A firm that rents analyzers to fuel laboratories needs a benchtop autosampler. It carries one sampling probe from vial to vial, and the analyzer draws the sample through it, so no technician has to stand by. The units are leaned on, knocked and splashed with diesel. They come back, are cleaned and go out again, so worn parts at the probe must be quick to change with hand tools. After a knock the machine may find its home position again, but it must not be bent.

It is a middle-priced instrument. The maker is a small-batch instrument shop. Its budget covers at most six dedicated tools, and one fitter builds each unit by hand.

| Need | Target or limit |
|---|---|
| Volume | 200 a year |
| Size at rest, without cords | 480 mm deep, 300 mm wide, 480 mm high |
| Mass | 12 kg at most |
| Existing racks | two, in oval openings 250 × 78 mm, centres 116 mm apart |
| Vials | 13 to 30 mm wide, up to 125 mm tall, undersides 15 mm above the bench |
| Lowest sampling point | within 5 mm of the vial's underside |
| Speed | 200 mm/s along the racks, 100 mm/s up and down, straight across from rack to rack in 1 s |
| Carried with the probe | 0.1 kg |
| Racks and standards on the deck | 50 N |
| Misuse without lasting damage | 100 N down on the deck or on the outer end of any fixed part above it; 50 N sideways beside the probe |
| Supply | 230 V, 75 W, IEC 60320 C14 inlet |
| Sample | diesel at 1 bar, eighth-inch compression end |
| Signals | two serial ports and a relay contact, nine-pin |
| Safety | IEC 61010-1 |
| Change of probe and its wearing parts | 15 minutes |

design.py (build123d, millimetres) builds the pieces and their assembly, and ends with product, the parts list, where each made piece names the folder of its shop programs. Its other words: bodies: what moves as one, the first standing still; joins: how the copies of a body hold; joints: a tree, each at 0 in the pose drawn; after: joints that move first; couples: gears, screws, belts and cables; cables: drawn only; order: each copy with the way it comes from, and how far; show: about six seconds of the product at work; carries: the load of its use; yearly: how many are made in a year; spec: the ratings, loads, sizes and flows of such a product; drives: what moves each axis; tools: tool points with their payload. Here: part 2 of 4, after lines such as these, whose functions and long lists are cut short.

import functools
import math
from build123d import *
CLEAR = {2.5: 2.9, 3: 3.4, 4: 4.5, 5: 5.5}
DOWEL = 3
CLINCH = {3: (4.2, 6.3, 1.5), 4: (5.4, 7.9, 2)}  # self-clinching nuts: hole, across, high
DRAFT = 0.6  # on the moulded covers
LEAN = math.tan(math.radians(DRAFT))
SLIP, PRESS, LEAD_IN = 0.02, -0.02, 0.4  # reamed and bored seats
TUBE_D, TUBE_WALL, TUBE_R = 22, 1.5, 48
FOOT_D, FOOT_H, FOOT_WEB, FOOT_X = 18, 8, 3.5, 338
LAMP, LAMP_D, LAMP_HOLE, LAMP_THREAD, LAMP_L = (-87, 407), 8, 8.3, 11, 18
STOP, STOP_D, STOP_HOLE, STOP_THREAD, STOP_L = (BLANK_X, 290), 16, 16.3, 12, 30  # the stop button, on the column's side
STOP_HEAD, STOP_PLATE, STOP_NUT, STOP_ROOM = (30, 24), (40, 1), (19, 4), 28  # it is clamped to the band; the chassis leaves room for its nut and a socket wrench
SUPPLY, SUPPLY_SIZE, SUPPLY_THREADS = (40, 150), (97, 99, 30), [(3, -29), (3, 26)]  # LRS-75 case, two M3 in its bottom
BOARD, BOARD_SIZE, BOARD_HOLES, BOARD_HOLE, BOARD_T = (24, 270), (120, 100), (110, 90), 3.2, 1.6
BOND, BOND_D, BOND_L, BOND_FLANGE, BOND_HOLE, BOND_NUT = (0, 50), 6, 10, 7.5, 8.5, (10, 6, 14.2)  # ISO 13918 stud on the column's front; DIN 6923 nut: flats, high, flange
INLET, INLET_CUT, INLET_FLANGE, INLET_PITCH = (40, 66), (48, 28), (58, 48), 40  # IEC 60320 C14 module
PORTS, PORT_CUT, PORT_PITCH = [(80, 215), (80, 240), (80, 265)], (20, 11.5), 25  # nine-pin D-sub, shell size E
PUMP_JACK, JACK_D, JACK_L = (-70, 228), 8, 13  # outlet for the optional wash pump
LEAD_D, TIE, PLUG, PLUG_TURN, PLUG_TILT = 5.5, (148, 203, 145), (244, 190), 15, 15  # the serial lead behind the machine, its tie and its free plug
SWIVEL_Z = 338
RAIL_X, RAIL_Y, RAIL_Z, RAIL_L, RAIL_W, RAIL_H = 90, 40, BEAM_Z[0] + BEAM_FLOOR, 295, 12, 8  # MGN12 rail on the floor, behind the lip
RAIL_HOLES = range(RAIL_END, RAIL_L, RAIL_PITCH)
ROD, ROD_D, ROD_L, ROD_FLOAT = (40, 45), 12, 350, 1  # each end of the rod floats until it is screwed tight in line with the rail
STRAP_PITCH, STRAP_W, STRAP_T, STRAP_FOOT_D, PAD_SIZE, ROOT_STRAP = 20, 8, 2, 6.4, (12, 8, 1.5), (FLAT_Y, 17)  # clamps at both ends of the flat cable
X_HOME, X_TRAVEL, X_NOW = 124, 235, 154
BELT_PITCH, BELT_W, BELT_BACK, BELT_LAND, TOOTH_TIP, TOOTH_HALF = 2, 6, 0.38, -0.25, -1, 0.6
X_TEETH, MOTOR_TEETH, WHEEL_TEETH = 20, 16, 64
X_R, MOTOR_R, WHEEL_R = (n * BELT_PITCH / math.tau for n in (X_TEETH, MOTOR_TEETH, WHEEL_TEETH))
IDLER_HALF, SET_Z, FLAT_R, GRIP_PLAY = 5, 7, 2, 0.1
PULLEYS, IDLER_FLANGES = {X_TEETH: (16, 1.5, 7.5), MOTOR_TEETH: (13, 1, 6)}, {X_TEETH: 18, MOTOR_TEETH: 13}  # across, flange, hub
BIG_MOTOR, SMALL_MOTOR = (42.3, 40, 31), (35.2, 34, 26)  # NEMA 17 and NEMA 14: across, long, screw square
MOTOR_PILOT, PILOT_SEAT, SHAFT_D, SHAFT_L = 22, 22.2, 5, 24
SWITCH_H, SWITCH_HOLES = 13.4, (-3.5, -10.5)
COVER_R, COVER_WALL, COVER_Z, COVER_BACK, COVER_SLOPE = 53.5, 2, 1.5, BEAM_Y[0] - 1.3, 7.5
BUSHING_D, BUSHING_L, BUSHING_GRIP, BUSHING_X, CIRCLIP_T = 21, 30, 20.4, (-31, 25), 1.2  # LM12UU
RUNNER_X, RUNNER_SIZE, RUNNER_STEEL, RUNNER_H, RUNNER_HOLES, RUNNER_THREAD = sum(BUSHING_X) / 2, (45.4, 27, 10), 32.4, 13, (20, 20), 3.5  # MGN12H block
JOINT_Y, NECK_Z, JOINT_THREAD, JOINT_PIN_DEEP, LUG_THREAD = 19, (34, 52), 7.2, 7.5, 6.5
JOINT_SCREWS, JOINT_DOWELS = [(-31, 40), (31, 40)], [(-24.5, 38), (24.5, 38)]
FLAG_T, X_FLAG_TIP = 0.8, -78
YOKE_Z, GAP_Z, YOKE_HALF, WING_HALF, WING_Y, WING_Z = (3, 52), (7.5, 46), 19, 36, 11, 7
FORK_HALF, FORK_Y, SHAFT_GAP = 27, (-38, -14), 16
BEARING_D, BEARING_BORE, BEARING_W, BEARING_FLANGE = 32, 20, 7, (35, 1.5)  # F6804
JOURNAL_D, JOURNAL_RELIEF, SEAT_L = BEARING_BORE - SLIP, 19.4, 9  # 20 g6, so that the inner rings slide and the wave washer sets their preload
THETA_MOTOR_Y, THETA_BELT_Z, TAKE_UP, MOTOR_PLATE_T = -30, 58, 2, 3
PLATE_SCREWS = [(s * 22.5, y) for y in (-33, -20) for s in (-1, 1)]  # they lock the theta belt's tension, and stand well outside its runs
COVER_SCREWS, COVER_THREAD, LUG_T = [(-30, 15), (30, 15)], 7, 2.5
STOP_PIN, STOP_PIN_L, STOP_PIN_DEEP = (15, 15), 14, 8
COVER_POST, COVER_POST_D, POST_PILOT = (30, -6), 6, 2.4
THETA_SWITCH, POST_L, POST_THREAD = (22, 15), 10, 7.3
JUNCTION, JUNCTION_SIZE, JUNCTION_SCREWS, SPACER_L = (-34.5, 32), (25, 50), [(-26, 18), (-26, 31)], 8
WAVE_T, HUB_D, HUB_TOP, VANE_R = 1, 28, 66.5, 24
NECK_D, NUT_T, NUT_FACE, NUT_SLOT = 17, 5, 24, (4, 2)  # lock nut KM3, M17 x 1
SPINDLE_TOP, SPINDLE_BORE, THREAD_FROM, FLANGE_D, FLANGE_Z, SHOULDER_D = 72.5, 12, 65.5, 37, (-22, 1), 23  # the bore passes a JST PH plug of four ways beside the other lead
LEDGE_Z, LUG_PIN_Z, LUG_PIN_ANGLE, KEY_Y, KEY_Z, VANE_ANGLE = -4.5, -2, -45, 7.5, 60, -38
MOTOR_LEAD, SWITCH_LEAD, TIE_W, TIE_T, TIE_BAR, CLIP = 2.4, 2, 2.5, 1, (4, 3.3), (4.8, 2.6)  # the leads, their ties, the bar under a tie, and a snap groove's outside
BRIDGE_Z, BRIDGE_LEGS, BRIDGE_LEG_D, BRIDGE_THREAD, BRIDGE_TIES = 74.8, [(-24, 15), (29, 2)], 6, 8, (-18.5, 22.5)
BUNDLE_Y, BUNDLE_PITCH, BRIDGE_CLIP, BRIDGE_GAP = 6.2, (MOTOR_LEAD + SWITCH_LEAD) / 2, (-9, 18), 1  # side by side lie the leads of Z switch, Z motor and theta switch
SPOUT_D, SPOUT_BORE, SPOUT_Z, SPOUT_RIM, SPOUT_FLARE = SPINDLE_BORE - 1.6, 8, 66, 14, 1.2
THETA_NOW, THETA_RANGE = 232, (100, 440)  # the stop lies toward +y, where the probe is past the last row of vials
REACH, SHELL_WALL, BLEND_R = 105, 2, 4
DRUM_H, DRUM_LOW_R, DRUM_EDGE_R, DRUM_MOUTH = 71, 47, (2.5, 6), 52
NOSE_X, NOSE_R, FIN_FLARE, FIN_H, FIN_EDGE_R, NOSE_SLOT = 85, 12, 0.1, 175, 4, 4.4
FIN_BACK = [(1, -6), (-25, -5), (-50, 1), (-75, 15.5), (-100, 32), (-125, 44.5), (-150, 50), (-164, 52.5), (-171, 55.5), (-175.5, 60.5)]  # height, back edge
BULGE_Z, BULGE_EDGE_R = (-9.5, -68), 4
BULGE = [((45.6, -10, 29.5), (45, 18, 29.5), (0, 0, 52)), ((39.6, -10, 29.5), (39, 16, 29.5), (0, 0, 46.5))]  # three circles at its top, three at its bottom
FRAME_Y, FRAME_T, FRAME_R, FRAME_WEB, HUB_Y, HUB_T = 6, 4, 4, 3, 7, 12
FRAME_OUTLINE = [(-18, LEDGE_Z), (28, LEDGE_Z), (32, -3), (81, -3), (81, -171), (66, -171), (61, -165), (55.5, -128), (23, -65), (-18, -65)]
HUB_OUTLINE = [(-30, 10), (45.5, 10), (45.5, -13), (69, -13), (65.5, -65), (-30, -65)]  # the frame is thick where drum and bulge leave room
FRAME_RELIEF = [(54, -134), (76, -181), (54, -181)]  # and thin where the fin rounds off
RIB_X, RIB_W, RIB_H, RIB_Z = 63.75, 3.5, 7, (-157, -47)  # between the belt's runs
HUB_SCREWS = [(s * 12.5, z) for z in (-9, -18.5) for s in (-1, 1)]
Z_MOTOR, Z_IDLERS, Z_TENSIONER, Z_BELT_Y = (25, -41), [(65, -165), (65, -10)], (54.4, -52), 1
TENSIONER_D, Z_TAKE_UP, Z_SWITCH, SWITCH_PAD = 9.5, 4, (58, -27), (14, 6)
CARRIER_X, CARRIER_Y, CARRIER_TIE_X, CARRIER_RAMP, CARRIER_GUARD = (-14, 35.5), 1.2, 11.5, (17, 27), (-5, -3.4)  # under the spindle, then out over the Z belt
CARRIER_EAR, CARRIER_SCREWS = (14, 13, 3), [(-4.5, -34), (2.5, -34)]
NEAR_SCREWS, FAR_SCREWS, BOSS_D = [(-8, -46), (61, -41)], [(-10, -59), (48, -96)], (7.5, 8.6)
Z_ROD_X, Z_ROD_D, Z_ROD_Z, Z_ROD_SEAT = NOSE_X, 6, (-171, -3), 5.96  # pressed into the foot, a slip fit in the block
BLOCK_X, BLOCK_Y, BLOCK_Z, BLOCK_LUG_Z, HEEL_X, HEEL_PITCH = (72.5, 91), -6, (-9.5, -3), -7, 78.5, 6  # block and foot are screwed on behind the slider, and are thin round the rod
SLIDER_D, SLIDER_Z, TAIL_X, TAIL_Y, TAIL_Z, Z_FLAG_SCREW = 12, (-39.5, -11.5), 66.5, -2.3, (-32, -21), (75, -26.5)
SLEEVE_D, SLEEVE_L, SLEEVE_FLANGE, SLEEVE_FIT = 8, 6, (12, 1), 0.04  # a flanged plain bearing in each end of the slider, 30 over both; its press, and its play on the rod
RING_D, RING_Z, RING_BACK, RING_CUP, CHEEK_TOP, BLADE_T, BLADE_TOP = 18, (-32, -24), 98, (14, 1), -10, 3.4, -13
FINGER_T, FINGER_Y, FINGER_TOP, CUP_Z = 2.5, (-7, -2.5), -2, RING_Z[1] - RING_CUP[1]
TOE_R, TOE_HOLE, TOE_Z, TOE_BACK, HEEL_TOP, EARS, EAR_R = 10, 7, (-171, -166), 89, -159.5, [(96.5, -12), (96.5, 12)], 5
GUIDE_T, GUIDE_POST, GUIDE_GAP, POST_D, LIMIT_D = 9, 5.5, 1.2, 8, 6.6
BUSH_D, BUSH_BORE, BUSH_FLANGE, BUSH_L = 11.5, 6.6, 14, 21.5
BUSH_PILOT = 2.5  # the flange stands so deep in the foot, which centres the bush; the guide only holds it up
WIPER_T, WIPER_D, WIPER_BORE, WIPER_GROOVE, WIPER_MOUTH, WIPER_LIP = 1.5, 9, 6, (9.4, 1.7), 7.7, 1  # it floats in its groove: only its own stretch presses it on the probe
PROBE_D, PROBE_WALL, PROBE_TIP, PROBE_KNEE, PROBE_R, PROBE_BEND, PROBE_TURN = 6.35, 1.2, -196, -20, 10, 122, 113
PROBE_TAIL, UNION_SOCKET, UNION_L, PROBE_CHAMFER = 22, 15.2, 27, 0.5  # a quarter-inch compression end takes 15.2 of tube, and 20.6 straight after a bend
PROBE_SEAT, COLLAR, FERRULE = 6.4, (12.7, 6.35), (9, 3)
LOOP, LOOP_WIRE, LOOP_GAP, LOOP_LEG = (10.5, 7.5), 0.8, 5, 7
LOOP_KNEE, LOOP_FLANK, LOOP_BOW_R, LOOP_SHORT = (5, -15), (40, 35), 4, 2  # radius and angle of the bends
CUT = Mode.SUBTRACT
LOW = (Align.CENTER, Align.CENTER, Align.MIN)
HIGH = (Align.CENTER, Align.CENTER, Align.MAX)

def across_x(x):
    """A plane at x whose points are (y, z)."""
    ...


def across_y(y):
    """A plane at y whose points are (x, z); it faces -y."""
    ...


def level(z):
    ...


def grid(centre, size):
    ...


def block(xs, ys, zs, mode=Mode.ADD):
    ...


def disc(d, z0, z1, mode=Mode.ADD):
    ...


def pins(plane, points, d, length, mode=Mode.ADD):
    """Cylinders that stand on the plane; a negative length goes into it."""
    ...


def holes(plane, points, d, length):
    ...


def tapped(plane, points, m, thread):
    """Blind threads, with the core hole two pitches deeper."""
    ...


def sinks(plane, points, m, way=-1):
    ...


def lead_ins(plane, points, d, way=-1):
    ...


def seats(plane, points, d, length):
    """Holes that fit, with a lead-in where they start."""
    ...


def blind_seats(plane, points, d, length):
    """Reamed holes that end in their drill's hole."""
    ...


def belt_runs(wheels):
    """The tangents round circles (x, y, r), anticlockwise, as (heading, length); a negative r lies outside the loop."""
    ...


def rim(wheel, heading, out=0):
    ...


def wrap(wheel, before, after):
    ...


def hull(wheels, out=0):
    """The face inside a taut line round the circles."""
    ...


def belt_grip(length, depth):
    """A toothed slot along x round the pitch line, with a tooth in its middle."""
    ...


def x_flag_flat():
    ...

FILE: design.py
def make_x_flag():  # also the bed that the flat cable's fold is clamped on
    with BuildPart() as p:
        extrude(x_flag_flat(), FLAG_T)
    return p.part


THETA_SCREWS = grid((0, THETA_MOTOR_Y), [SMALL_MOTOR[2]] * 2)
THETA_SWITCH_SCREWS = [(THETA_SWITCH[0] - x, THETA_SWITCH[1]) for x in SWITCH_HOLES]
THETA_FACE_Z = GAP_Z[1] - MOTOR_PLATE_T


def yoke_plan():
    """The upper arm ends in a fork, which the theta motor's pulley enters from the front."""
    with BuildSketch(mode=Mode.PRIVATE) as s:
        Polygon((-WING_HALF, JOINT_Y), (-WING_HALF, WING_Y), (-YOKE_HALF, WING_Y), (-YOKE_HALF, FORK_Y[1]), (-FORK_HALF, FORK_Y[1]), (-FORK_HALF, FORK_Y[0]),
                (FORK_HALF, FORK_Y[0]), (FORK_HALF, FORK_Y[1]), (WING_HALF, FORK_Y[1]), (WING_HALF, JOINT_Y), align=None)
        fillet([v for v in s.vertices() if v.X > -WING_HALF and v.Y < JOINT_Y], 3.5)
        with Locations((0, FORK_Y[0])):
            SlotCenterToCenter(2 * (THETA_MOTOR_Y - FORK_Y[0]) + TAKE_UP, SHAFT_GAP, rotation=90, mode=CUT)
    return s.sketch


def make_theta_yoke():
    with BuildPart() as p:
        extrude(level(GAP_Z[1]) * yoke_plan(), YOKE_Z[1] - GAP_Z[1])
        block((-WING_HALF, WING_HALF), (WING_Y, JOINT_Y), (WING_Z, GAP_Z[1]))
        block((-YOKE_HALF, YOKE_HALF), (-YOKE_HALF, JOINT_Y), (YOKE_Z[0], GAP_Z[0]))
        holes(level(GAP_Z[1]), [COVER_POST], CLEAR[3], YOKE_Z[1])
        seats(level(YOKE_Z[0]), [(0, 0)], BEARING_D + PRESS, YOKE_Z[1])
        lead_ins(level(YOKE_Z[1]), [(0, 0)], BEARING_D + PRESS)
        with BuildSketch(level(GAP_Z[1])):
            with Locations(*PLATE_SCREWS):
                SlotCenterToCenter(TAKE_UP, CLEAR[3], rotation=90)
        extrude(amount=YOKE_Z[1], mode=CUT)
        tapped(level(YOKE_Z[1]), THETA_SWITCH_SCREWS, 2.5, -POST_THREAD)
        tapped(level(YOKE_Z[1]), BRIDGE_LEGS[:1], 2.5, -BRIDGE_THREAD)
        holes(level(GAP_Z[1]), BRIDGE_LEGS[1:], 2.5, YOKE_Z[1])
        tapped(level(WING_Z), COVER_SCREWS, 3, COVER_THREAD)
        blind_seats(level(YOKE_Z[0]), [STOP_PIN], DOWEL + PRESS, STOP_PIN_DEEP)
        seats(across_y(JOINT_Y), JOINT_DOWELS, DOWEL + SLIP, JOINT_Y - WING_Y)
        for points, d in ((JOINT_SCREWS, CLEAR[4]), (JUNCTION_SCREWS, 3)):
            holes(across_y(JOINT_Y), points, d, JOINT_Y - WING_Y)
    return p.part


def motor_plate_flat():
    back, front, nose = THETA_MOTOR_Y + SMALL_MOTOR[0] / 2, THETA_MOTOR_Y - SMALL_MOTOR[0] / 2, SMALL_MOTOR[2] / 2 + 1.5
    with BuildSketch(mode=Mode.PRIVATE) as s:
        Polygon((-FORK_HALF, back), (-FORK_HALF, FORK_Y[0]), (-nose, front), (nose, front), (FORK_HALF, FORK_Y[0]), (FORK_HALF, back), align=None)
        fillet(s.vertices(), 3)
        with Locations((0, THETA_MOTOR_Y)):
            Circle(PILOT_SEAT / 2, mode=CUT)
    return s.sketch


def make_motor_plate():  # carries the theta motor, and is drawn forward under the yoke's fork to tension the belt
    with BuildPart() as p:
        extrude(motor_plate_flat(), MOTOR_PLATE_T)
        holes(level(0), PLATE_SCREWS, 3, MOTOR_PLATE_T)
        holes(level(0), THETA_SCREWS, CLEAR[3], MOTOR_PLATE_T)
        sinks(level(MOTOR_PLATE_T), THETA_SCREWS, 3)
    return p.part


JOURNAL_Z = YOKE_Z[0] - BEARING_FLANGE[1]
STEP_Z = YOKE_Z[1] + BEARING_FLANGE[1] + WAVE_T  # the nut draws pulley and vane down on this step, which sets the wave washer's height
LUG_PIN_DEEP, HUB_THREAD = 10.5, 10.5
LUG_PIN_FACE = Plane(Rot(0, 0, LUG_PIN_ANGLE) * Location(across_x(FLANGE_D / 2)))


def journal_relief():
    """Between the two bearings' seats, from the top down."""
    seat, relief, top, bottom = JOURNAL_D / 2, JOURNAL_RELIEF / 2, STEP_Z - SEAT_L, JOURNAL_Z + SEAT_L
    return [(seat, top), (relief, top - 1.5), (relief, bottom + 1.5), (seat, bottom)]


def spindle_profile(relieved=True):
    """Radius and height, from the bore at the flange round to the bore at the thread."""
    bore, neck, journal, flange = SPINDLE_BORE / 2, NECK_D / 2, JOURNAL_D / 2, FLANGE_D / 2
    return [(bore, FLANGE_Z[0] + 0.5), (bore + 0.5, FLANGE_Z[0]), (flange - 0.5, FLANGE_Z[0]), (flange, FLANGE_Z[0] + 0.5), (flange, FLANGE_Z[1]), (SHOULDER_D / 2, FLANGE_Z[1]),
            (SHOULDER_D / 2, JOURNAL_Z), (journal, JOURNAL_Z), *(journal_relief()[::-1] if relieved else []), (journal, STEP_Z - LEAD_IN), (journal - LEAD_IN, STEP_Z), (neck, STEP_Z),
            (neck, SPINDLE_TOP - 0.8), (neck - 0.8, SPINDLE_TOP), (bore + 0.5, SPINDLE_TOP), (bore, SPINDLE_TOP - 0.5)]


def make_spindle():  # M17 x 1 at the top; the head's frame seats on the flange's flat
    with BuildPart() as p:
        with BuildSketch(Plane.XZ):
            Polygon(*spindle_profile(), align=None)
        revolve(axis=Axis.Z)
        block((-FLANGE_D, FLANGE_D), (HUB_Y, FLANGE_D), (FLANGE_Z[0], LEDGE_Z), CUT)
        block((-HUB_D, HUB_D), (KEY_Y, HUB_D), (KEY_Z, SPINDLE_TOP), CUT)
        tapped(across_y(HUB_Y), HUB_SCREWS, 4, HUB_THREAD)
        holes(LUG_PIN_FACE, [(0, LUG_PIN_Z)], DOWEL + PRESS, -LUG_PIN_DEEP)
    return p.part


def vane_flat():
    with BuildSketch(mode=Mode.PRIVATE) as s:
        Rectangle(VANE_R + 1, 6, rotation=VANE_ANGLE, align=(Align.MIN, Align.CENTER))
        Circle(VANE_R, mode=Mode.INTERSECT)
        Circle(HUB_D / 2)
        Circle(NECK_D / 2 + 0.1, mode=CUT)
        with Locations((0, KEY_Y + 0.1)):
            Rectangle(12, 2, align=(Align.CENTER, Align.MIN))
    return s.sketch


def make_theta_vane():
    with BuildPart() as p:
        extrude(vane_flat(), FLAG_T)
    return p.part


def lead_clip(long):
    """A snap groove along x for a switch's lead, on z = 0."""
    bore = SWITCH_LEAD + 0.2
    with BuildPart(mode=Mode.PRIVATE) as p:
        with BuildSketch(Plane.YZ):
            Rectangle(*CLIP, align=(Align.CENTER, Align.MIN))
            with Locations((0, SWITCH_LEAD / 2)):
                Circle(bore / 2, mode=CUT)
                Rectangle(0.8 * SWITCH_LEAD, CLIP[1], align=(Align.CENTER, Align.MIN), mode=CUT)
        extrude(amount=long)
    return p.part


LANE_Y, BUNDLE_W = BUNDLE_Y + BUNDLE_PITCH, MOTOR_LEAD + 2 * SWITCH_LEAD


def bridge_plan():
    """From leg to leg, with a bar for each tie and a rim round the spout."""
    (left_x, left_y), (right_x, right_y), leg = *BRIDGE_LEGS, BRIDGE_LEG_D / 2
    front, fan = BUNDLE_Y - BUNDLE_W / 2, BRIDGE_TIES[0] + TIE_W
    with BuildSketch(mode=Mode.PRIVATE) as s:
        Polygon((left_x - leg, front), (fan, front), (0, -SPOUT_D / 2), (0, LANE_Y), (fan, LANE_Y), (fan, front + BUNDLE_W), (left_x + leg, front + BUNDLE_W), (left_x + leg, left_y), (left_x - leg, left_y), align=None)
        Circle(SPOUT_RIM / 2)
        for start, end, wide in ((fan, BRIDGE_TIES[1] - TIE_W, CLIP[0]), (fan, right_x + leg, TIE_BAR[0])):
            with Locations((start, LANE_Y)):
                Rectangle(end - start, wide, align=(Align.MIN, Align.CENTER))
        with Locations((right_x, right_y)):
            Rectangle(BRIDGE_LEG_D, LANE_Y - right_y, align=(Align.CENTER, Align.MIN))
    return s.sketch


def make_lead_bridge():  # stands still over nut and vane: the leads are tied to it, and its slit spout takes those of Z into the turning spindle without touching it
    low = BRIDGE_Z - TIE_BAR[1]
    with BuildPart() as p:
        extrude(level(low) * bridge_plan(), TIE_BAR[1])
        pins(level(YOKE_Z[1]), BRIDGE_LEGS, BRIDGE_LEG_D, BRIDGE_Z - YOKE_Z[1])
        disc(HUB_D + 3 * BRIDGE_GAP, low, HUB_TOP + FLAG_T + NUT_T + BRIDGE_GAP, CUT)
        disc(SPOUT_D, SPOUT_Z, BRIDGE_Z)
        disc(SPOUT_BORE, SPOUT_Z, BRIDGE_Z, CUT)
        with Locations((0, 0, BRIDGE_Z)):
            Cone(SPOUT_BORE / 2, SPOUT_BORE / 2 + SPOUT_FLARE, SPOUT_FLARE, align=HIGH, mode=CUT)
        lead_ins(level(SPOUT_Z), [(0, 0)], SPOUT_BORE, 1)
        block((0, SPOUT_RIM), (-MOTOR_LEAD / 2 - 0.2, MOTOR_LEAD / 2 + 0.2), (SPOUT_Z, BRIDGE_Z), CUT)
        add(Pos(BRIDGE_CLIP[0], LANE_Y, BRIDGE_Z) * lead_clip(BRIDGE_CLIP[1] - BRIDGE_CLIP[0]))
        holes(level(YOKE_Z[1]), BRIDGE_LEGS, CLEAR[2.5], BRIDGE_Z - YOKE_Z[1])
    return p.part


JUNCTION_HOLES = [(x - JUNCTION[0], z - JUNCTION[1]) for x, z in JUNCTION_SCREWS]


def make_junction_board():
    with BuildPart() as p:
        with BuildSketch():
            Rectangle(*JUNCTION_SIZE)
        extrude(amount=BOARD_T)
        holes(level(0), JUNCTION_HOLES, BOARD_HOLE, BOARD_T)
    return p.part


# ---------------------------------------------------------------- head
def drafted_ends(part, side, ends, radii):
    """Cuts a body off at top and bottom, with draft toward the side, and rounds these edges."""
    for way, z, radius in zip((1, -1), ends, radii):
        part = part.split(Plane((0, 0, z), x_dir=(1, 0, 0), z_dir=(0, side * LEAN, way)), Keep.BOTTOM)
        part = part.fillet(radius, part.faces().sort_by(Axis.Z)[-(way > 0)].edges())
    return part


def fin_section(z, back, inset):
    radius = (NOSE_R + FIN_FLARE * (NOSE_X - back)) / (1 + FIN_FLARE)
    return level(z) * hull([(NOSE_X, 0, NOSE_R - inset), (back + radius, 0, radius - inset)])


@functools.cache
def head_body(side, inset=0):
    """Drum and fin, and on the near side (1) the bulge, as one solid; with an inset, the room inside them."""
    top_r, low_r = (max(r - inset, 0.5) for r in DRUM_EDGE_R)
    with BuildPart(mode=Mode.PRIVATE) as drum:
        with Locations((0, 0, -DRUM_H - 1)):
            Cone(DRUM_LOW_R - inset, COVER_R - inset, DRUM_H + 2, align=LOW)
    with BuildPart(mode=Mode.PRIVATE) as bulge:
        loft([level(z) * hull(list(circles), -inset) for z, circles in zip((BULGE_Z[0] + 1, BULGE_Z[1] - 1), BULGE)], ruled=True)
    with BuildPart(mode=Mode.PRIVATE) as fin:
        loft([fin_section(z * (1 - inset / FIN_H), back, inset) for z, back in FIN_BACK])
    with BuildPart(mode=Mode.PRIVATE) as p:
        if side > 0:
            add(drafted_ends(bulge.part, side, (BULGE_Z[0] - inset, BULGE_Z[1] + inset), (BULGE_EDGE_R - inset, low_r)))
            split(bisect_by=across_y(NOSE_R - 4), keep=Keep.BOTTOM)
        add(drafted_ends(drum.part, side, (-inset, inset - DRUM_H), (top_r, low_r)))
        meetings = list(p.edges(Select.NEW)) if side > 0 else []
        add(drafted_ends(fin.part, side, (-inset, inset - FIN_H), (top_r, FIN_EDGE_R - inset)))
        if not inset:
            on_top = [e for e in p.edges() if e.center().Z > BULGE_Z[0] - BULGE_EDGE_R and any(m.distance_to(e.center()) < 0.01 for m in meetings)]
            fillet(on_top + [e for e in p.edges(Select.NEW) if e.center().Y * side > 1 and e.center().Z < -1 and e.length > 1], BLEND_R)
    return p.part


def shell_openings(side):
    """For the spindle, the holder's blade and the guide foot."""
    with BuildPart(mode=Mode.PRIVATE) as p:
        disc(DRUM_MOUTH, -SHELL_WALL - 1, 1)
        block((NOSE_X, REACH), (-NOSE_SLOT / 2, NOSE_SLOT / 2), (TOE_Z[0], -3.5))
        with BuildSketch(across_y(-side)):
            with Locations((TOE_BACK + 0.2, TOE_Z[1] + 0.6)):
                Rectangle(20, 20, align=(Align.MIN, Align.MAX))
        extrude(amount=-side * 2 * NOSE_R, taper=DRAFT)
    return p.part


def tapers(points, d, start, end, way=1):
    """Cones along y that are d across at the start and open (1) or close (-1) by the draft."""
    with BuildPart(mode=Mode.PRIVATE) as p:
        with Locations(across_y(start)), Locations(*points), Locations(Rot(180 * (end > start), 0, 0)):
            Cone(d / 2, d / 2 + way * LEAN * abs(end - start), abs(end - start), align=LOW)
    return p.part


HUB_BACK, Z_FACE_Y = FRAME_Y + HUB_T, FRAME_Y + FRAME_WEB
LOOP_TURN = -THETA_NOW
LOOP_HOLES = [(LOOP[0] + s * LOOP_GAP / 2 * math.cos(math.radians(LOOP_TURN)), LOOP[1] + s * LOOP_GAP / 2 * math.sin(math.radians(LOOP_TURN))) for s in (-1, 1)]
LOOP_SEAT, LOOP_HOLE, FAR_SEAT_Y, INSERT_D, INSERT_L, RING_INSERT = 4, 1, -5, 4, 6, 4
TONGUES = [(-28, SHELL_WALL - DRUM_H, 1), (-38, -SHELL_WALL, -1), (72, SHELL_WALL - FIN_H, 1)]  # x, the wall's inside, and the way they stand on it


def near_fittings():
    """Cored pillars out from the frame, and ribs whose ends line the far shell up."""
    seat = HUB_BACK
    with BuildPart(mode=Mode.PRIVATE) as p:
        add(tapers(NEAR_SCREWS, BOSS_D[0], seat, COVER_R))
        holes(across_y(seat), NEAR_SCREWS, INSERT_D, -INSERT_L - 1)
        add(tapers(NEAR_SCREWS, INSERT_D, seat + INSERT_L + 1, COVER_R, -1), mode=CUT)
        for x, z, way in TONGUES:
            with BuildSketch(across_y(0)):
                with Locations((x, z + way * 0.4)):
                    Rectangle(1.4, 2)
            extrude(amount=-COVER_R, taper=-DRAFT)
            block((x - 0.7, x + 0.7), (-2.5, 0), (z + way * 0.2, z + way * 1.4))
        add(head_body(1, SHELL_WALL / 2), mode=Mode.INTERSECT)
    return p.part


def far_fittings():
    with BuildPart(mode=Mode.PRIVATE) as p:
        add(tapers(FAR_SCREWS, BOSS_D[1], FRAME_Y, -COVER_R))
        add(head_body(-1, SHELL_WALL / 2), mode=Mode.INTERSECT)
    return p.part


def screw_wells():
    with BuildPart(mode=Mode.PRIVATE) as p:
        add(tapers(FAR_SCREWS, 6, FAR_SEAT_Y, -COVER_R))
        add(tapers(FAR_SCREWS, CLEAR[3], FRAME_Y, FAR_SEAT_Y))
    return p.part


def half_shell(side):
    with BuildPart(mode=Mode.PRIVATE) as p:
        add(head_body(side))
        add(head_body(side, SHELL_WALL), mode=CUT)
        add(shell_openings(side), mode=CUT)
        split(bisect_by=across_y(0), keep=Keep.BOTTOM if side > 0 else Keep.TOP)
    return p.part


def make_near_shell():
    with BuildPart() as p:
        add(half_shell(1))
        add(near_fittings())
        holes(level(-DRUM_H), LOOP_HOLES, LOOP_HOLE, LOOP_SEAT)
    return p.part


def make_far_shell():
    with BuildPart() as p:
        add(half_shell(-1))
        add(far_fittings())
        add(screw_wells(), mode=CUT)
    return p.part


Z_MOTOR_SCREWS = grid(Z_MOTOR, [SMALL_MOTOR[2]] * 2)
Z_SWITCH_SCREWS = [(Z_SWITCH[0] + x, Z_SWITCH[1]) for x in SWITCH_HOLES]
Z_SWITCH_Y = TAIL_Y - FLAG_T / 2 + SWITCH_H / 2  # on its pad, the sensor has the flag in the middle of its slot
BLOCK_SCREW_X = (BLOCK_X[0] + HEEL_X) / 2
HEEL_SCREWS = [(BLOCK_SCREW_X, (TOE_Z[0] + HEEL_TOP + s * HEEL_PITCH) / 2) for s in (-1, 1)]
BLOCK_SCREW = (BLOCK_SCREW_X, sum(BLOCK_Z) / 2)
FRAME_THREADS = [*Z_IDLERS, *HEEL_SCREWS, BLOCK_SCREW, FAR_SCREWS[1]]
FRAME_BLIND = [(across_y(FRAME_Y), [FAR_SCREWS[0], *CARRIER_SCREWS], 3, 6), (across_y(Z_SWITCH_Y), Z_SWITCH_SCREWS, 2.5, 7.5)]


def frame_sketch(points, radius=FRAME_R):
    """An outline on the frame's belt side, with round corners."""
    with BuildSketch(across_y(FRAME_Y), mode=Mode.PRIVATE) as s:
        Polygon(*points[::-1], align=None)
        fillet(s.vertices(), radius)
    return s.sketch


def frame_rib():
    with BuildSketch(across_y(FRAME_Y), mode=Mode.PRIVATE) as s:
        with Locations((RIB_X, sum(RIB_Z) / 2)):
            SlotOverall(RIB_Z[1] - RIB_Z[0], RIB_W, rotation=90)
    return s.sketch


def switch_pad():
    with BuildSketch(across_y(FRAME_Y), mode=Mode.PRIVATE) as s:
        with Locations((Z_SWITCH[0] + sum(SWITCH_HOLES) / 2, Z_SWITCH[1])):
            RectangleRounded(*SWITCH_PAD, 2)
    return s.sketch


def motor_pocket():
    with BuildSketch(across_y(HUB_BACK), mode=Mode.PRIVATE) as s:
        with Locations(Z_MOTOR):
            RectangleRounded(SMALL_MOTOR[0] + 1.2, SMALL_MOTOR[0] + 1.2, FRAME_R + 1)
    return s.sketch


def hub_seat():
    """The rebate that takes the spindle's flat."""
    with BuildSketch(across_y(FRAME_Y), mode=Mode.PRIVATE) as s:
        with Locations((FLANGE_D / 2 + 1.5, FLANGE_Z[0] - 1)):
            RectangleRounded(FLANGE_D + 6, FLANGE_Z[1] - FLANGE_Z[0] + 2, FRAME_R, align=(Align.MAX, Align.MIN))
    return s.sketch


def make_head_frame():  # milled from plate: thick round spindle and motor, ribbed down the fin
    face = across_y(FRAME_Y)
    with BuildPart() as p:
        extrude(frame_sketch(HUB_OUTLINE, FRAME_R + 1), -HUB_T)
        extrude(frame_sketch(FRAME_OUTLINE), -HUB_T, mode=Mode.INTERSECT)
        extrude(frame_sketch(FRAME_OUTLINE), -FRAME_T)
        extrude(frame_rib(), RIB_H)
        extrude(switch_pad(), FRAME_Y - Z_SWITCH_Y)
        extrude(motor_pocket(), HUB_T - FRAME_WEB, mode=CUT)
        extrude(hub_seat(), FRAME_Y - HUB_Y, mode=CUT)
        with BuildSketch(across_y(Z_FACE_Y)):
            Polygon(*FRAME_RELIEF[::-1], align=None)
        extrude(amount=-FRAME_T, mode=CUT)
        with BuildSketch(face):
            with Locations(Z_TENSIONER):
                SlotCenterToCenter(Z_TAKE_UP, CLEAR[3], rotation=90)
        extrude(amount=-HUB_T, mode=CUT)
        for points, d in (([Z_MOTOR], PILOT_SEAT), (HUB_SCREWS, CLEAR[4]), (FRAME_THREADS, 3), (Z_MOTOR_SCREWS + NEAR_SCREWS, CLEAR[3])):
            holes(face, points, d, -HUB_T)
        sinks(face, Z_MOTOR_SCREWS + NEAR_SCREWS, 3)
        for plane, points, m, deep in FRAME_BLIND:
            tapped(plane, points, m, -deep)
    return p.part

def make_lead_carrier():  # each Z lead is tied to it where it leaves the spindle; its guard carries the switch's lead over the belt
    (back, front), (foot, crest), (top, under), z = CARRIER_X, CARRIER_RAMP, CARRIER_GUARD, Z_SWITCH[1]
    with BuildPart() as p:
        with BuildSketch(level(z)):
            Polygon((back, FRAME_Y), (back, CARRIER_Y), (foot, CARRIER_Y), (crest, top), (front, top), (front, under), (crest + 1, under), (foot + 4, FRAME_Y), align=None)
        extrude(amount=TIE_BAR[0] / 2, both=True)
        block((crest + 1, front), CARRIER_GUARD, (z - CLIP[0] / 2, z + CLIP[0] / 2))
        add(Location(across_y(top)) * Pos(crest + 1, z) * lead_clip(front - crest - 1))
        with BuildSketch(across_y(FRAME_Y)):
            with Locations((sum(x for x, _ in CARRIER_SCREWS) / 2, z + TIE_BAR[0] / 2)):
                RectangleRounded(*CARRIER_EAR[:2], 2, align=(Align.CENTER, Align.MAX))
        extrude(amount=CARRIER_EAR[2])
        holes(across_y(FRAME_Y), CARRIER_SCREWS, CLEAR[3], CARRIER_EAR[2])
        for x in (-CARRIER_TIE_X, CARRIER_TIE_X):
            block((x - TIE_W / 2 - 0.3, x + TIE_W / 2 + 0.3), (CARRIER_Y + TIE_BAR[1], FRAME_Y), (z - TIE_BAR[0], z + TIE_BAR[0]), CUT)
    return p.part


def rod_block_plan():
    with BuildSketch(mode=Mode.PRIVATE) as s:
        with Locations((sum(BLOCK_X) / 2, (BLOCK_Y + FRAME_Y) / 2)):
            RectangleRounded(BLOCK_X[1] - BLOCK_X[0], FRAME_Y - BLOCK_Y, 1)
    return s.sketch


def make_rod_block():
    with BuildPart() as p:
        extrude(level(BLOCK_Z[0]) * rod_block_plan(), BLOCK_Z[1] - BLOCK_Z[0])
        block((HEEL_X, BLOCK_X[1]), (BLOCK_Y, FRAME_Y), (BLOCK_Z[0], BLOCK_LUG_Z), CUT)
        seats(level(BLOCK_LUG_Z), [(Z_ROD_X, 0)], Z_ROD_D + SLIP, 10)
        holes(across_y(FRAME_Y), [BLOCK_SCREW], CLEAR[3], FRAME_Y - BLOCK_Y)
    return p.part


def toe_plan(ear=EAR_R):
    return hull([(REACH, 0, TOE_R), (*EARS[1], ear), (*EARS[0], ear)])


def heel_plan(front):
    with BuildSketch(mode=Mode.PRIVATE) as s:
        with Locations(((BLOCK_X[0] + front) / 2, (BLOCK_Y + FRAME_Y) / 2)):
            Rectangle(front - BLOCK_X[0], FRAME_Y - BLOCK_Y)
    return s.sketch


def foot_plan():
    with BuildSketch(mode=Mode.PRIVATE) as s:
        add(toe_plan())
        add(heel_plan(REACH))
        fillet([v for v in s.vertices() if v.X > TOE_BACK and min(abs(v.Y - y) for y in (BLOCK_Y, FRAME_Y)) < 0.01], 3.2)
    return s.sketch


def make_guide_foot():  # the rod's seat and the pilot of the probe's bush are cut in one set-up
    with BuildPart() as p:
        extrude(level(TOE_Z[0]) * foot_plan(), TOE_Z[1] - TOE_Z[0])
        extrude(level(TOE_Z[1]) * heel_plan(HEEL_X), HEEL_TOP - TOE_Z[1])
        seats(level(TOE_Z[1]), [(Z_ROD_X, 0)], Z_ROD_SEAT, -20)
        seats(level(TOE_Z[0]), [(REACH, 0)], BUSH_FLANGE, BUSH_PILOT)
        holes(level(TOE_Z[0]), [(REACH, 0)], TOE_HOLE, 20)
        holes(level(TOE_Z[0]), EARS, CLEAR[4], 20)
        holes(across_y(FRAME_Y), HEEL_SCREWS, CLEAR[3], FRAME_Y - BLOCK_Y)
    return p.part


def wiper_flat():
    with BuildSketch(mode=Mode.PRIVATE) as s:
        Circle(WIPER_D / 2)
        Circle(WIPER_BORE / 2, mode=CUT)
    return s.sketch


def make_wiper():  # strips the probe before it enters the bush; it grips with about 5 N, and helps the motor's detent keep the probe up when the power is off
    with BuildPart() as p:
        extrude(wiper_flat(), WIPER_T)
    return p.part


GUIDE_EAR_R = 6.5


def make_probe_guide():
    with BuildPart() as p:
        extrude(toe_plan(GUIDE_EAR_R), -GUIDE_T)
        pins(level(-GUIDE_T), EARS, POST_D, -GUIDE_POST)
        pins(level(0), EARS, LIMIT_D, GUIDE_GAP)  # the screws clamp through these, not through the bush's flange
        holes(level(GUIDE_GAP), EARS, CLEAR[4], -GUIDE_GAP - GUIDE_T - GUIDE_POST)
        seats(level(0), [(REACH, 0)], BUSH_D, -GUIDE_T)
    return p.part


GROOVE_Z, BUSH_TOP = (WIPER_LIP - BUSH_L, WIPER_LIP - BUSH_L + WIPER_GROOVE[1]), GUIDE_GAP + BUSH_PILOT


def bush_profile():
    """Radius and height, from the lower mouth round the outside, and down the bore to the wiper's groove."""
    bore, mouth, groove, shank, flange = BUSH_BORE / 2, WIPER_MOUTH / 2, WIPER_GROOVE[0] / 2, BUSH_D / 2 - SLIP, (BUSH_FLANGE - SLIP) / 2
    relief = GROOVE_Z[1] + WIPER_LIP
    return [(mouth, -BUSH_L), (shank - 0.5, -BUSH_L), (shank, 0.5 - BUSH_L), (shank, 0), (flange, 0), (flange, BUSH_TOP), (bore + 0.5, BUSH_TOP), (bore, BUSH_TOP - 0.5),
            (bore, relief + 0.2), (mouth, relief), (mouth, GROOVE_Z[1]), (groove, GROOVE_Z[1]), (groove, GROOVE_Z[0]), (mouth, GROOVE_Z[0])]


def make_probe_bush():
    with BuildPart() as p:
        with BuildSketch(Plane.XZ):
            Polygon(*bush_profile(), align=None)
        revolve(axis=Axis.Z)
    return p.part


Z_RUN_X = Z_IDLERS[0][0] + MOTOR_R


def make_z_slider():  # the holder outside the nose and the slider inside it are one piece
    back_y = FRAME_Y - 0.5
    with BuildPart() as p:
        pins(level(SLIDER_Z[0]), [(Z_ROD_X, 0)], SLIDER_D, SLIDER_Z[1] - SLIDER_Z[0])
        block((TAIL_X, Z_ROD_X), (TAIL_Y, back_y), TAIL_Z)
        add(Pos(Z_RUN_X, Z_BELT_Y + BELT_W / 2, sum(TAIL_Z) / 2) * Rot(90, 0, 0) * Rot(0, 0, 90) * belt_grip(11, BELT_W + 1), mode=CUT)
        block((Z_ROD_X, RING_BACK), (-BLADE_T / 2, BLADE_T / 2), (RING_Z[0], BLADE_TOP))
        with BuildSketch(level(RING_Z[0])):
            with Locations((REACH, 0)):
                Circle(RING_D / 2)
            with Locations((RING_BACK, 0)):
                Rectangle(RING_D, RING_D, align=(Align.MAX, Align.CENTER), mode=CUT)
        extrude(amount=RING_Z[1] - RING_Z[0])
        holes(level(CUP_Z), [(REACH, 0)], *RING_CUP)
        with BuildPart(mode=Mode.PRIVATE) as cheek:
            with BuildSketch(across_y(BLADE_T / 2)):
                Polygon((RING_BACK, CUP_Z), (REACH + RING_D / 2 - 0.3, CUP_Z), (RING_BACK + 2, CHEEK_TOP), (RING_BACK, CHEEK_TOP), align=None)
            extrude(amount=RING_D)
            block((RING_BACK + 2, REACH + RING_D), (-FERRULE[0] / 2 - 0.5, RING_D), (CUP_Z, 0), CUT)
            with BuildSketch(across_x(RING_BACK)) as finger:
                with Locations((FINGER_Y[0], CUP_Z)):
                    Rectangle(FINGER_Y[1] - FINGER_Y[0], FINGER_TOP - CUP_Z, align=Align.MIN)
                fillet(finger.vertices().group_by(Axis.Y)[-1], 1.5)
            extrude(amount=FINGER_T)
            pins(level(CUP_Z), [(REACH, 0)], RING_D, -CUP_Z, Mode.INTERSECT)
        add(cheek.part)
        seats(level(SLIDER_Z[0]), [(Z_ROD_X, 0)], SLEEVE_D, SLIDER_Z[1] - SLIDER_Z[0])
        lead_ins(level(SLIDER_Z[1]), [(Z_ROD_X, 0)], SLEEVE_D)
        holes(level(RING_Z[0]), [(REACH, 0)], PROBE_SEAT, RING_Z[1] - RING_Z[0])
        holes(across_y(-RING_D / 2), [(REACH, sum(RING_Z) / 2)], CLEAR[3], -RING_D / 2)
        holes(across_y(-RING_D / 2), [(REACH, sum(RING_Z) / 2)], INSERT_D, -RING_INSERT - 0.5)
        holes(across_y(TAIL_Y), [Z_FLAG_SCREW], 1.7, -10)
    return p.part


def z_flag_flat():
    front = Z_ROD_X - SLIDER_D / 2
    with BuildSketch(mode=Mode.PRIVATE) as s:
        Polygon((Z_SWITCH[0] + 3.8, TAIL_Z[0]), (front, TAIL_Z[0]), (front, TAIL_Z[1]), (TAIL_X, TAIL_Z[1]), (TAIL_X, Z_SWITCH[1]), (Z_SWITCH[0] + 3.8, Z_SWITCH[1]), align=None)
        with Locations(Z_FLAG_SCREW):
            Circle(1.2, mode=CUT)
    return s.sketch


def make_z_flag():  # also keeps the belt in its slot
    with BuildPart() as p:
        extrude(z_flag_flat(), FLAG_T)
    return p.part


def probe_end():
    """Where the bent tail ends; z points along it."""
    return Pos(PROBE_R, 0, 0) * Rot(0, PROBE_BEND, 0) * Pos(-PROBE_R, 0, PROBE_TAIL)


def make_probe():  # quarter-inch tube
    with BuildPart() as p:
        with BuildLine(Plane.XZ) as path:
            Line((0, PROBE_TIP - PROBE_KNEE), (0, 0))
            knee = JernArc((0, 0), (0, 1), PROBE_R, -PROBE_BEND)
            Line(knee @ 1, knee @ 1 + (knee % 1) * PROBE_TAIL)
        with BuildSketch(level(PROBE_TIP - PROBE_KNEE)):
            Circle(PROBE_D / 2)
            Circle(PROBE_D / 2 - PROBE_WALL, mode=CUT)
        sweep(path=path.line)
        chamfer([end.outer_wire().edge() for end in p.faces().filter_by(GeomType.PLANE)], PROBE_CHAMFER)
    return p.part


def ferrule_profile():
    bore, outer = PROBE_SEAT / 2, FERRULE[0] / 2
    return [(bore, 0), (outer, 0), (outer, FERRULE[1] - 0.8), (outer - 0.8, FERRULE[1]), (bore, FERRULE[1])]


def make_stop_ring():  # silver-soldered on the probe, it sets the depth
    with BuildPart() as p:
        with BuildSketch(Plane.XZ):
            Polygon(*ferrule_profile(), align=None)
        revolve(axis=Axis.Z)
    return p.part


def loop_bends():
    """Radius, angle and the straight after it; the slanted straight is as long as closes the loop."""
    out, back = math.radians(-LOOP_KNEE[1]), math.radians(LOOP_KNEE[1] + LOOP_FLANK[1])
    inward = LOOP_FLANK[0] * (math.cos(out) - math.cos(back)) + LOOP_SHORT * math.sin(back) + LOOP_BOW_R * math.cos(back)
    slant = (inward - LOOP_GAP / 2 - LOOP_KNEE[0] * (1 - math.cos(out))) / math.sin(out)
    bow = (LOOP_BOW_R, 180 - 2 * (LOOP_KNEE[1] + LOOP_FLANK[1]))
    return [(*LOOP_KNEE, slant), (*LOOP_FLANK, LOOP_SHORT), (*bow, LOOP_SHORT), (*LOOP_FLANK, slant), (*LOOP_KNEE, LOOP_LEG)]


def make_tube_loop():
    with BuildPart() as p:
        with BuildLine(Plane.XZ) as path:
            last = Line((-LOOP_GAP / 2, 0), (-LOOP_GAP / 2, -LOOP_LEG))
            for radius, angle, straight in loop_bends():
                arc = JernArc(last @ 1, last % 1, radius, angle)
                last = Line(arc @ 1, arc @ 1 + (arc % 1) * straight)
        with BuildSketch():
            with Locations((-LOOP_GAP / 2, 0)):
                Circle(LOOP_WIRE / 2)
        sweep(path=path.line)
    return p.part


# ---------------------------------------------------------------- bought parts
SCREW_HEADS = {  # across, high, across the top, drive
    "ISO4762": {2.5: (4.5, 2.5, 4.1, 2), 3: (5.5, 3, 5, 2.5), 4: (7, 4, 6.3, 3), 5: (8.5, 5, 7.7, 4)},
    "ISO7380": {3: (5.7, 1.65, 2.6, 2), 4: (7.6, 2.2, 3.2, 2.5), 5: (9.5, 2.75, 3.9, 3)},
    "ISO7045": {3: (5.6, 2.4, 3.2, 2), 4: (8, 3.1, 4.9, 2.5)},
    "TAPPING": {2.2: (4.2, 1.8, 2.8, 1.5), 2.9: (5.5, 2.4, 3.6, 2), 4.8: (9.1, 4, 6.1, 3)},
    "ISO10642": {3: (6.72, 1.86, 6.72, 2), 5: (11.2, 3.1, 11.2, 3)},
}


@functools.cache
def make_screw(name):
    standard, size = name.split()
    d, length = map(float, size.lstrip("M").split("x"))
    with BuildPart() as p:
        disc(d, -length, 0)
        chamfer(p.edges().sort_by(Axis.Z)[0], 0.1 * d)
        top, drive = 0, d / 2
        if standard in SCREW_HEADS:
            wide, high, crown, drive = SCREW_HEADS[standard][d]
            if standard == "ISO10642":
                Cone(d / 2, wide / 2, high, align=HIGH)
            else:
                top, side = high, high * {"ISO4762": 0.9, "ISO7380": 0.15}.get(standard, 0.45)
                disc(wide, 0, side)
                with Locations((0, 0, side)):
                    Cone(wide / 2, crown / 2, high - side, align=LOW)
        with BuildSketch(level(top)):
            RegularPolygon(drive / 2, 6, major_radius=False)
        extrude(amount=-0.55 * drive, mode=CUT)
    return p.part


def hexagon(flats, z0, z1):
    with BuildSketch(level(z0), mode=Mode.PRIVATE) as s:
        RegularPolygon(flats / 2, 6, major_radius=False)
    extrude(s.sketch, z1 - z0)


def make_nut(d, flats, high):
    with BuildPart() as p:
        hexagon(flats, 0, high)
        disc(d, 0, high, CUT)
    return p.part


def make_lock_nut():
    with BuildPart() as p:
        hexagon(5.5, 0, 2.4)
        disc(5.2, 2.4, 4)
        disc(3, 0, 4, CUT)
    return p.part


def make_clinch_nut(m):
    hole, across, high = CLINCH[m]
    with BuildPart() as p:
        disc(across, 0, high)
        disc(hole, -0.9, 0)
        disc(m, -0.9, high, CUT)
    return p.part


def make_weld_stud():
    with BuildPart() as p:
        disc(BOND_FLANGE, 0, 0.8)
        disc(BOND_D, 0, BOND_L)
    return p.part


def make_flange_nut():  # drawn without its serrations
    flats, high, flange = BOND_NUT
    with BuildPart() as p:
        disc(flange, 0, 1.1)
        hexagon(flats, 0, high)
        disc(BOND_D, 0, high, CUT)
    return p.part


def make_dome_nut():
    with BuildPart() as p:
        disc(6.6, 0, 8)
        fillet(p.edges().sort_by(Axis.Z)[-1], 3.2)
        hexagon(7, 0, 3.2)
        disc(4, 0, 4.8, CUT)
    return p.part


def make_ring(outside, bore, z0, z1):
    with BuildPart() as p:
        disc(outside, z0, z1)
        disc(bore, z0, z1, CUT)
    return p.part


def make_pin(d, length):
    with BuildPart() as p:
        disc(d, 0, length)
        chamfer(p.edges().filter_by(GeomType.CIRCLE), 0.3)
    return p.part


def make_rod():
    with BuildPart() as p:
        disc(ROD_D - 0.01, 0, ROD_L)
        chamfer(p.edges().filter_by(GeomType.CIRCLE), 0.5)
        disc(5, 0, 12, CUT)
    return p.part


def make_rail():  # MGN12, tapped M4 from below; its raceways are drawn square
    with BuildPart() as p:
        block((0, RAIL_L), (-RAIL_W / 2, RAIL_W / 2), (0, RAIL_H))
        chamfer(p.edges().filter_by(Axis.X).group_by(Axis.Z)[0], 0.5)
        for s in (-1, 1):
            block((0, RAIL_L), (s * (RAIL_W / 2 - 1), s * RAIL_W), (RAIL_H - 3.5, RAIL_H - 1.5), CUT)
        holes(level(0), [(x, 0) for x in RAIL_HOLES], 4, RAIL_H)
    return p.part


def make_runner():  # MGN12H; its balls are drawn as two ribs
    long, wide, high = RUNNER_SIZE
    along, gap = (-long / 2, long / 2), 0.02
    with BuildPart() as p:
        block((-RUNNER_STEEL / 2, RUNNER_STEEL / 2), (-wide / 2, wide / 2), (RUNNER_H - high, RUNNER_H))
        block(along, (0.5 - wide / 2, wide / 2 - 0.5), (RUNNER_H - high, RUNNER_H - 0.5))
        block(along, (-RAIL_W / 2 - gap, RAIL_W / 2 + gap), (0, RAIL_H + gap), CUT)
        for s in (-1, 1):
            block(along, (s * (RAIL_W / 2 - 1 + gap), s * (RAIL_W / 2 + 1)), (RAIL_H - 3.5 + gap, RAIL_H - 1.5 - gap))
        holes(level(RUNNER_H), grid((0, 0), RUNNER_HOLES), 3, -RUNNER_THREAD)
    return p.part


def make_tube_plug():  # its ribs are drawn as pressed flat
    with BuildPart() as p:
        disc(TUBE_D, -2, 0)
        fillet(p.edges().sort_by(Axis.Z)[0], 1.2)
        disc(TUBE_D - 2 * TUBE_WALL + 0.08, 0, 11)
        disc(15, 0, 11, CUT)
    return p.part


def make_foot():
    with BuildPart() as p:
        Cone(FOOT_D / 2 - 1, FOOT_D / 2, FOOT_H, align=LOW)
        disc(10.5, 0, FOOT_H - FOOT_WEB, CUT)
        disc(5.2, 0, FOOT_H, CUT)
    return p.part


def make_lamp():
    with BuildPart() as p:
        disc(LAMP_D + 1.5, 0, 2)
        fillet(p.edges().sort_by(Axis.Z)[-1], 1.4)
        disc(LAMP_D, -LAMP_THREAD, 0)
        disc(LAMP_D - 1.5, -LAMP_L, -LAMP_THREAD)
    return p.part


def make_stop_button():
    across, high = STOP_HEAD
    with BuildPart() as p:
        disc(across, high - 11, high)
        fillet(p.edges().sort_by(Axis.Z)[-1], 4)
        disc(18, 0, high - 11)
        disc(24, 0, 2)
        disc(STOP_D, -STOP_THREAD, 0)
        disc(STOP_D - 1.5, -STOP_L, -STOP_THREAD)
    return p.part


def make_jack():
    with BuildPart() as p:
        disc(JACK_D + 2, 0, 2)
        disc(JACK_D, -8, 0)
        disc(JACK_D - 1.5, -JACK_L, -8)
        disc(5.6, -7, 2, CUT)
        disc(2, -7, 0)
    return p.part


def make_supply():
    wide, high, deep = SUPPLY_SIZE
    with BuildPart() as p:
        block((-wide / 2, wide / 2), (-high / 2, high / 2), (0, 1.2))
        block((-wide / 2, wide / 2), (-high / 2 + 14, high / 2), (0, deep))
        block((-25, 25), (-high / 2, -high / 2 + 14), (0, 16))
        with Locations((0, 7, deep)), GridLocations(9, 26, 9, 3):
            Box(3, 20, 2, mode=CUT)
        holes(level(0), SUPPLY_THREADS, 3, 4)
        pins(level(16), [(9.5 * k, 7 - high / 2) for k in range(-2, 3)], 6, 2)
    return p.part


def make_inlet():
    with BuildPart() as p:
        with BuildSketch():
            RectangleRounded(*INLET_FLANGE, 4)
        extrude(amount=2.5)
        block(*[(0.3 - w / 2, w / 2 - 0.3) for w in INLET_CUT], (-20, 0))
        block((-21, -5), (-12, 12), (-14, 2.5), CUT)
        with Locations((-15, -7, -14), (-15, 7, -14), (-11, 0, -14)):
            Box(4, 2, 13, align=LOW)
        block((-2, 6), (-12, 12), (2.5, 3))
        block((10, 20), (-9, 9), (2.5, 4))
        with Locations((-15, -7, -20), (-15, 7, -20), (-8, 0, -20)):
            Box(4.8, 0.8, 7, align=HIGH)
        holes(level(0), [(0, s * INLET_PITCH / 2) for s in (-1, 1)], CLEAR[3], 3)
    return p.part


def make_socket():
    with BuildPart() as p:
        block((-15.4, 15.4), (-6.2, 6.2), (-3, 0))
        block((-9.5, 9.5), (-5.3, 5.3), (-9, -3))
        with BuildSketch() as s:
            Trapezoid(17, 8, 80)
            fillet(s.vertices(), 2)
        extrude(amount=6)
        holes(level(6), [(2.77 * (k - (n - 1) / 2), y) for n, y in ((5, -1.42), (4, 1.42)) for k in range(n)], 1, -4)
        holes(level(0), [(s * PORT_PITCH / 2, 0) for s in (-1, 1)], 3, -3)
    return p.part


def make_angled_plug():
    with BuildPart() as p:
        block((-18, 16), (-7.5, 7.5), (0, 22))
        fillet(p.edges().filter_by(Axis.Y), 3)
        pins(across_x(-18), [(0, 13)], 9, -6)
    return p.part


def make_jack_post():
    with BuildPart() as p:
        hexagon(4.8, 0, 4.5)
        disc(3, -5, 0)
        disc(2.3, 1, 4.5, CUT)
    return p.part


def make_plug():
    with BuildPart() as p:
        with BuildSketch(across_y(7.5)):
            Polygon((-16, 0), (16, 0), (16, 16), (7, 34), (-7, 34), (-16, 16), align=None)
        extrude(amount=15)
        fillet(p.edges().filter_by(Axis.Y), 3)
        disc(7, 34, 42)
        for z in (34, 37, 40):
            disc(9, z, z + 2)
        pins(level(14), [(s * PORT_PITCH / 2, 0) for s in (-1, 1)], 6, 18)
    return p.part


def make_cable_tie():  # drawn closed round two turns of the serial lead, without its teeth
    with BuildPart() as p:
        with BuildSketch(Plane.YZ):
            SlotCenterToCenter(LEAD_D, LEAD_D + 2)
            with Locations((0, LEAD_D / 2)):
                Rectangle(4.5, 4, align=(Align.CENTER, Align.MIN))
            SlotCenterToCenter(LEAD_D, LEAD_D, mode=CUT)
        extrude(amount=1.25, both=True)
    return p.part


def make_lead_tie(*leads):  # drawn closed round a bar under z = 0 and the leads that lie on it along x, without its teeth
    corner, low = max(sum(leads), TIE_BAR[0]) / 2 - 0.35, 0.35 - TIE_BAR[1]
    cores = [(sum(leads) / 2 - sum(leads[:k]) - d / 2, d / 2, d / 2) for k, d in enumerate(leads)]
    inside = [(corner, low, 0.5), (corner, -0.35, 0.5), *cores, (-corner, -0.35, 0.5), (-corner, low, 0.5)]
    with BuildPart() as p:
        extrude(Plane.YZ * Face(hull(inside, TIE_T).outer_wire(), [hull(inside).outer_wire()]), TIE_W / 2, both=True)
        block((-2, 2), (-corner - 4, -corner - 1), (-TIE_BAR[1], 0.7))
    return p.part


def make_motor(size):
    across, long, square = size
    with BuildPart() as p:
        for z0, z1, corner in ((-8, 0, 4), (9 - long, -8, 5.5), (-long, 9 - long, 4)):
            with BuildSketch(level(z0)) as s:
                Rectangle(across, across)
                chamfer(s.vertices(), corner)
            extrude(amount=z1 - z0)
        disc(MOTOR_PILOT, 0, 2)
        block((-across / 2 - 5, 0), (-6, 6), (1 - long, 8 - long))
        disc(SHAFT_D + 0.04, 3 - long, 2, CUT)
        holes(level(0), grid((0, 0), (square, square)), 3, -4.5)
    return p.part


def make_rotor(size):
    with BuildPart() as p:
        disc(SHAFT_D, 3.2 - size[1], SHAFT_L)
        chamfer(p.edges().sort_by(Axis.Z)[-1], 0.4)
        block((FLAT_R, SHAFT_D), (-SHAFT_D, SHAFT_D), (4, SHAFT_L), CUT)
    return p.part


def toothed_rim(teeth):
    """A 2GT wheel's teeth round the belt's middle plane, with a groove on +x."""
    radius = teeth * BELT_PITCH / math.tau
    with BuildSketch(level(-BELT_W / 2 - 0.5), mode=Mode.PRIVATE) as s:
        Circle(radius + BELT_LAND)
        with PolarLocations(radius + TOOTH_TIP + TOOTH_HALF, teeth):
            Circle(TOOTH_HALF + 0.03, mode=CUT)
    extrude(s.sketch, BELT_W + 1)


def make_pulley(teeth):
    across, flange, hub = PULLEYS[teeth]
    with BuildPart() as p:
        toothed_rim(teeth)
        disc(across, -3.5 - flange, -3.5)
        disc(across, 3.5, 3.5 + hub)
        disc(SHAFT_D + 0.02, -3.5 - flange, 3.5 + hub, CUT)
        holes(across_x(0), [(0, SET_Z)], 3, 10)
    return p.part


WHEEL_LOW, WHEEL_SET_Z = STEP_Z - THETA_BELT_Z, 6


def make_theta_pulley():
    with BuildPart() as p:
        toothed_rim(WHEEL_TEETH)
        disc(HUB_D, 0, HUB_TOP - THETA_BELT_Z)
        disc(NECK_D + SLIP, -10, 10, CUT)
        holes(across_x(0), [(0, WHEEL_SET_Z)], 3, HUB_D)
    return p.part


def make_idler(teeth=None):
    with BuildPart() as p:
        if teeth:
            toothed_rim(teeth)
        else:
            disc(TENSIONER_D, -3.5, 3.5)
        for s in (-1, 1):
            disc(IDLER_FLANGES[teeth or MOTOR_TEETH], s * 3.5, s * 4.25)
        disc(5.44, -5, 5, CUT)
    return p.part


def belt_place(wheels, s):
    """The point and heading at the length s along the pitch line, from the start of the first run."""
    runs = belt_runs(wheels)
    for k, (heading, length) in enumerate(runs):
        if s <= length:
            x, y = rim(wheels[k], heading)
            return x + s * math.cos(heading), y + s * math.sin(heading), heading
        s, wheel = s - length, wheels[(k + 1) % len(wheels)]
        arc = wrap(wheel, heading, runs[(k + 1) % len(runs)][0]) * wheel[2]
        if s <= arc + 1e-9:
            return *rim(wheel, heading + s / wheel[2]), heading + s / wheel[2]
        s -= arc


def belt_length(wheels):
    runs = belt_runs(wheels)
    return sum(length + wrap(wheel, runs[k - 1][0], heading) * wheel[2] for k, (wheel, (heading, length)) in enumerate(zip(wheels, runs)))


def tooth_places(wheels, first):
    length = belt_length(wheels)
    count = round(length / BELT_PITCH)
    return [(first + k * length / count) % length for k in range(count)]


def make_belt(wheels, first):
    length = belt_length(wheels)

    def inside(s, out):
        x, y, heading = belt_place(wheels, s % length)
        return x + out * math.sin(heading), y - out * math.cos(heading)

    teeth, half, edges = tooth_places(wheels, first), TOOTH_HALF - 0.02, []
    for s, following in zip(teeth, teeth[1:] + teeth[:1]):
        edges.append(Edge.make_three_point_arc(inside(s - half, BELT_LAND), inside(s, TOOTH_TIP), inside(s + half, BELT_LAND)))
        edges.append(Edge.make_line(inside(s + half, BELT_LAND), inside(following - half, BELT_LAND)))
    with BuildPart() as p:
        extrude(Face(hull(wheels, BELT_BACK).outer_wire(), [Wire(edges)]), BELT_W / 2, both=True)
    return p.part


def in_mesh(wheels, first, k):
    """Places wheel k with a groove under one of the belt's teeth."""
    x, y, r = wheels[k]
    teeth = [belt_place(wheels, s) for s in tooth_places(wheels, first)]
    seated = [t for t in teeth if abs(math.hypot(t[0] - x, t[1] - y) - r) < 1e-6]
    tooth = seated[len(seated) // 2]
    return Pos(x, y) * Rot(0, 0, math.degrees(math.atan2(tooth[1] - y, tooth[0] - x)))


def make_switch():
    with BuildPart() as p:
        block((-14, 7), (-3, 3), (0, SWITCH_H))
        block((0, 7), (-3, 3), (3.7, SWITCH_H - 3.7), CUT)
        holes(level(0), [(x, 0) for x in SWITCH_HOLES], 2.7, SWITCH_H)
    return p.part


def make_clamp_pad():  # drawn as squeezed onto the flat cable
    with BuildPart() as p:
        Box(*PAD_SIZE, align=HIGH)
    return p.part


def make_bushing():
    with BuildPart() as p:
        disc(BUSHING_D, -BUSHING_L / 2, BUSHING_L / 2)
        chamfer(p.edges().filter_by(GeomType.CIRCLE), 0.5)
        for s in (-1, 1):
            disc(BUSHING_D + 1, s * BUSHING_GRIP / 2, s * (BUSHING_GRIP / 2 + 1.3), CUT)
        disc(BUSHING_D - 1, -BUSHING_L / 2, BUSHING_L / 2)
        disc(ROD_D + 0.02, -BUSHING_L, BUSHING_L, CUT)
    return p.part


def make_sleeve():  # its flange stands on z = 0
    with BuildPart() as p:
        disc(SLEEVE_D + SLEEVE_FIT, SLEEVE_FLANGE[1] - SLEEVE_L, 0)
        chamfer(p.edges().sort_by(Axis.Z)[0], 0.3)
        disc(SLEEVE_FLANGE[0], 0, SLEEVE_FLANGE[1])
        disc(Z_ROD_D + SLEEVE_FIT, -SLEEVE_L, SLEEVE_L, CUT)
    return p.part


def make_circlip():
    with BuildPart() as p:
        disc(BUSHING_D + 4, -CIRCLIP_T / 2, CIRCLIP_T / 2)
        disc(BUSHING_D - 1.04, -CIRCLIP_T, CIRCLIP_T, CUT)
        block((0, BUSHING_D), (-1.5, 1.5), (-CIRCLIP_T, CIRCLIP_T), CUT)
    return p.part


def make_bearing_outer():
    with BuildPart() as p:
        disc(BEARING_D, 0, BEARING_W)
        disc(BEARING_FLANGE[0], 0, BEARING_FLANGE[1])
        disc(26.1, 0, BEARING_W, CUT)
        disc(28.1, 1.96, BEARING_W - 1.96, CUT)
    return p.part


def make_bearing_inner():  # its row of balls is drawn as a ring
    with BuildPart() as p:
        disc(23.8, 0, BEARING_W)
        disc(28, 2, BEARING_W - 2)
        disc(BEARING_BORE, 0, BEARING_W, CUT)
    return p.part


def make_ring_nut():
    with BuildPart() as p:
        disc(HUB_D, 0, NUT_T)
        chamfer(p.edges().sort_by(Axis.Z)[0], (HUB_D - NUT_FACE) / 2)
        disc(NECK_D, 0, NUT_T, CUT)
        with PolarLocations(HUB_D / 2, 4, 45):
            Box(2 * NUT_SLOT[1], NUT_SLOT[0], NUT_T, align=LOW, mode=CUT)
    return p.part


def make_collar():
    with BuildPart() as p:
        disc(COLLAR[0], -COLLAR[1], 0)
        chamfer(p.edges().filter_by(GeomType.CIRCLE), 0.5)
        disc(PROBE_D + 0.04, -COLLAR[1], 0, CUT)
        holes(across_y(0), [(0, -COLLAR[1] / 2)], 3, COLLAR[0])
    return p.part


def make_union():
    with BuildPart() as p:
        disc(9, 0, 17)
        hexagon(11, 1, 11)
        hexagon(9.5, 13.5, 17)
        disc(6, 17, 21)
        hexagon(7, 20, UNION_L)
        disc(PROBE_D, 0, UNION_SOCKET, CUT)
        disc(3.2, 0, UNION_L, CUT)
    return p.part


# ---------------------------------------------------------------- where things sit
BENCH = Location()
BEAM = Pos(0, 0, SWIVEL_Z)
CARRIAGE = Pos(X_NOW, 0, SWIVEL_Z)
HEAD = CARRIAGE * Rot(0, 0, THETA_NOW)
FLIP = Rot(180, 0, 0)
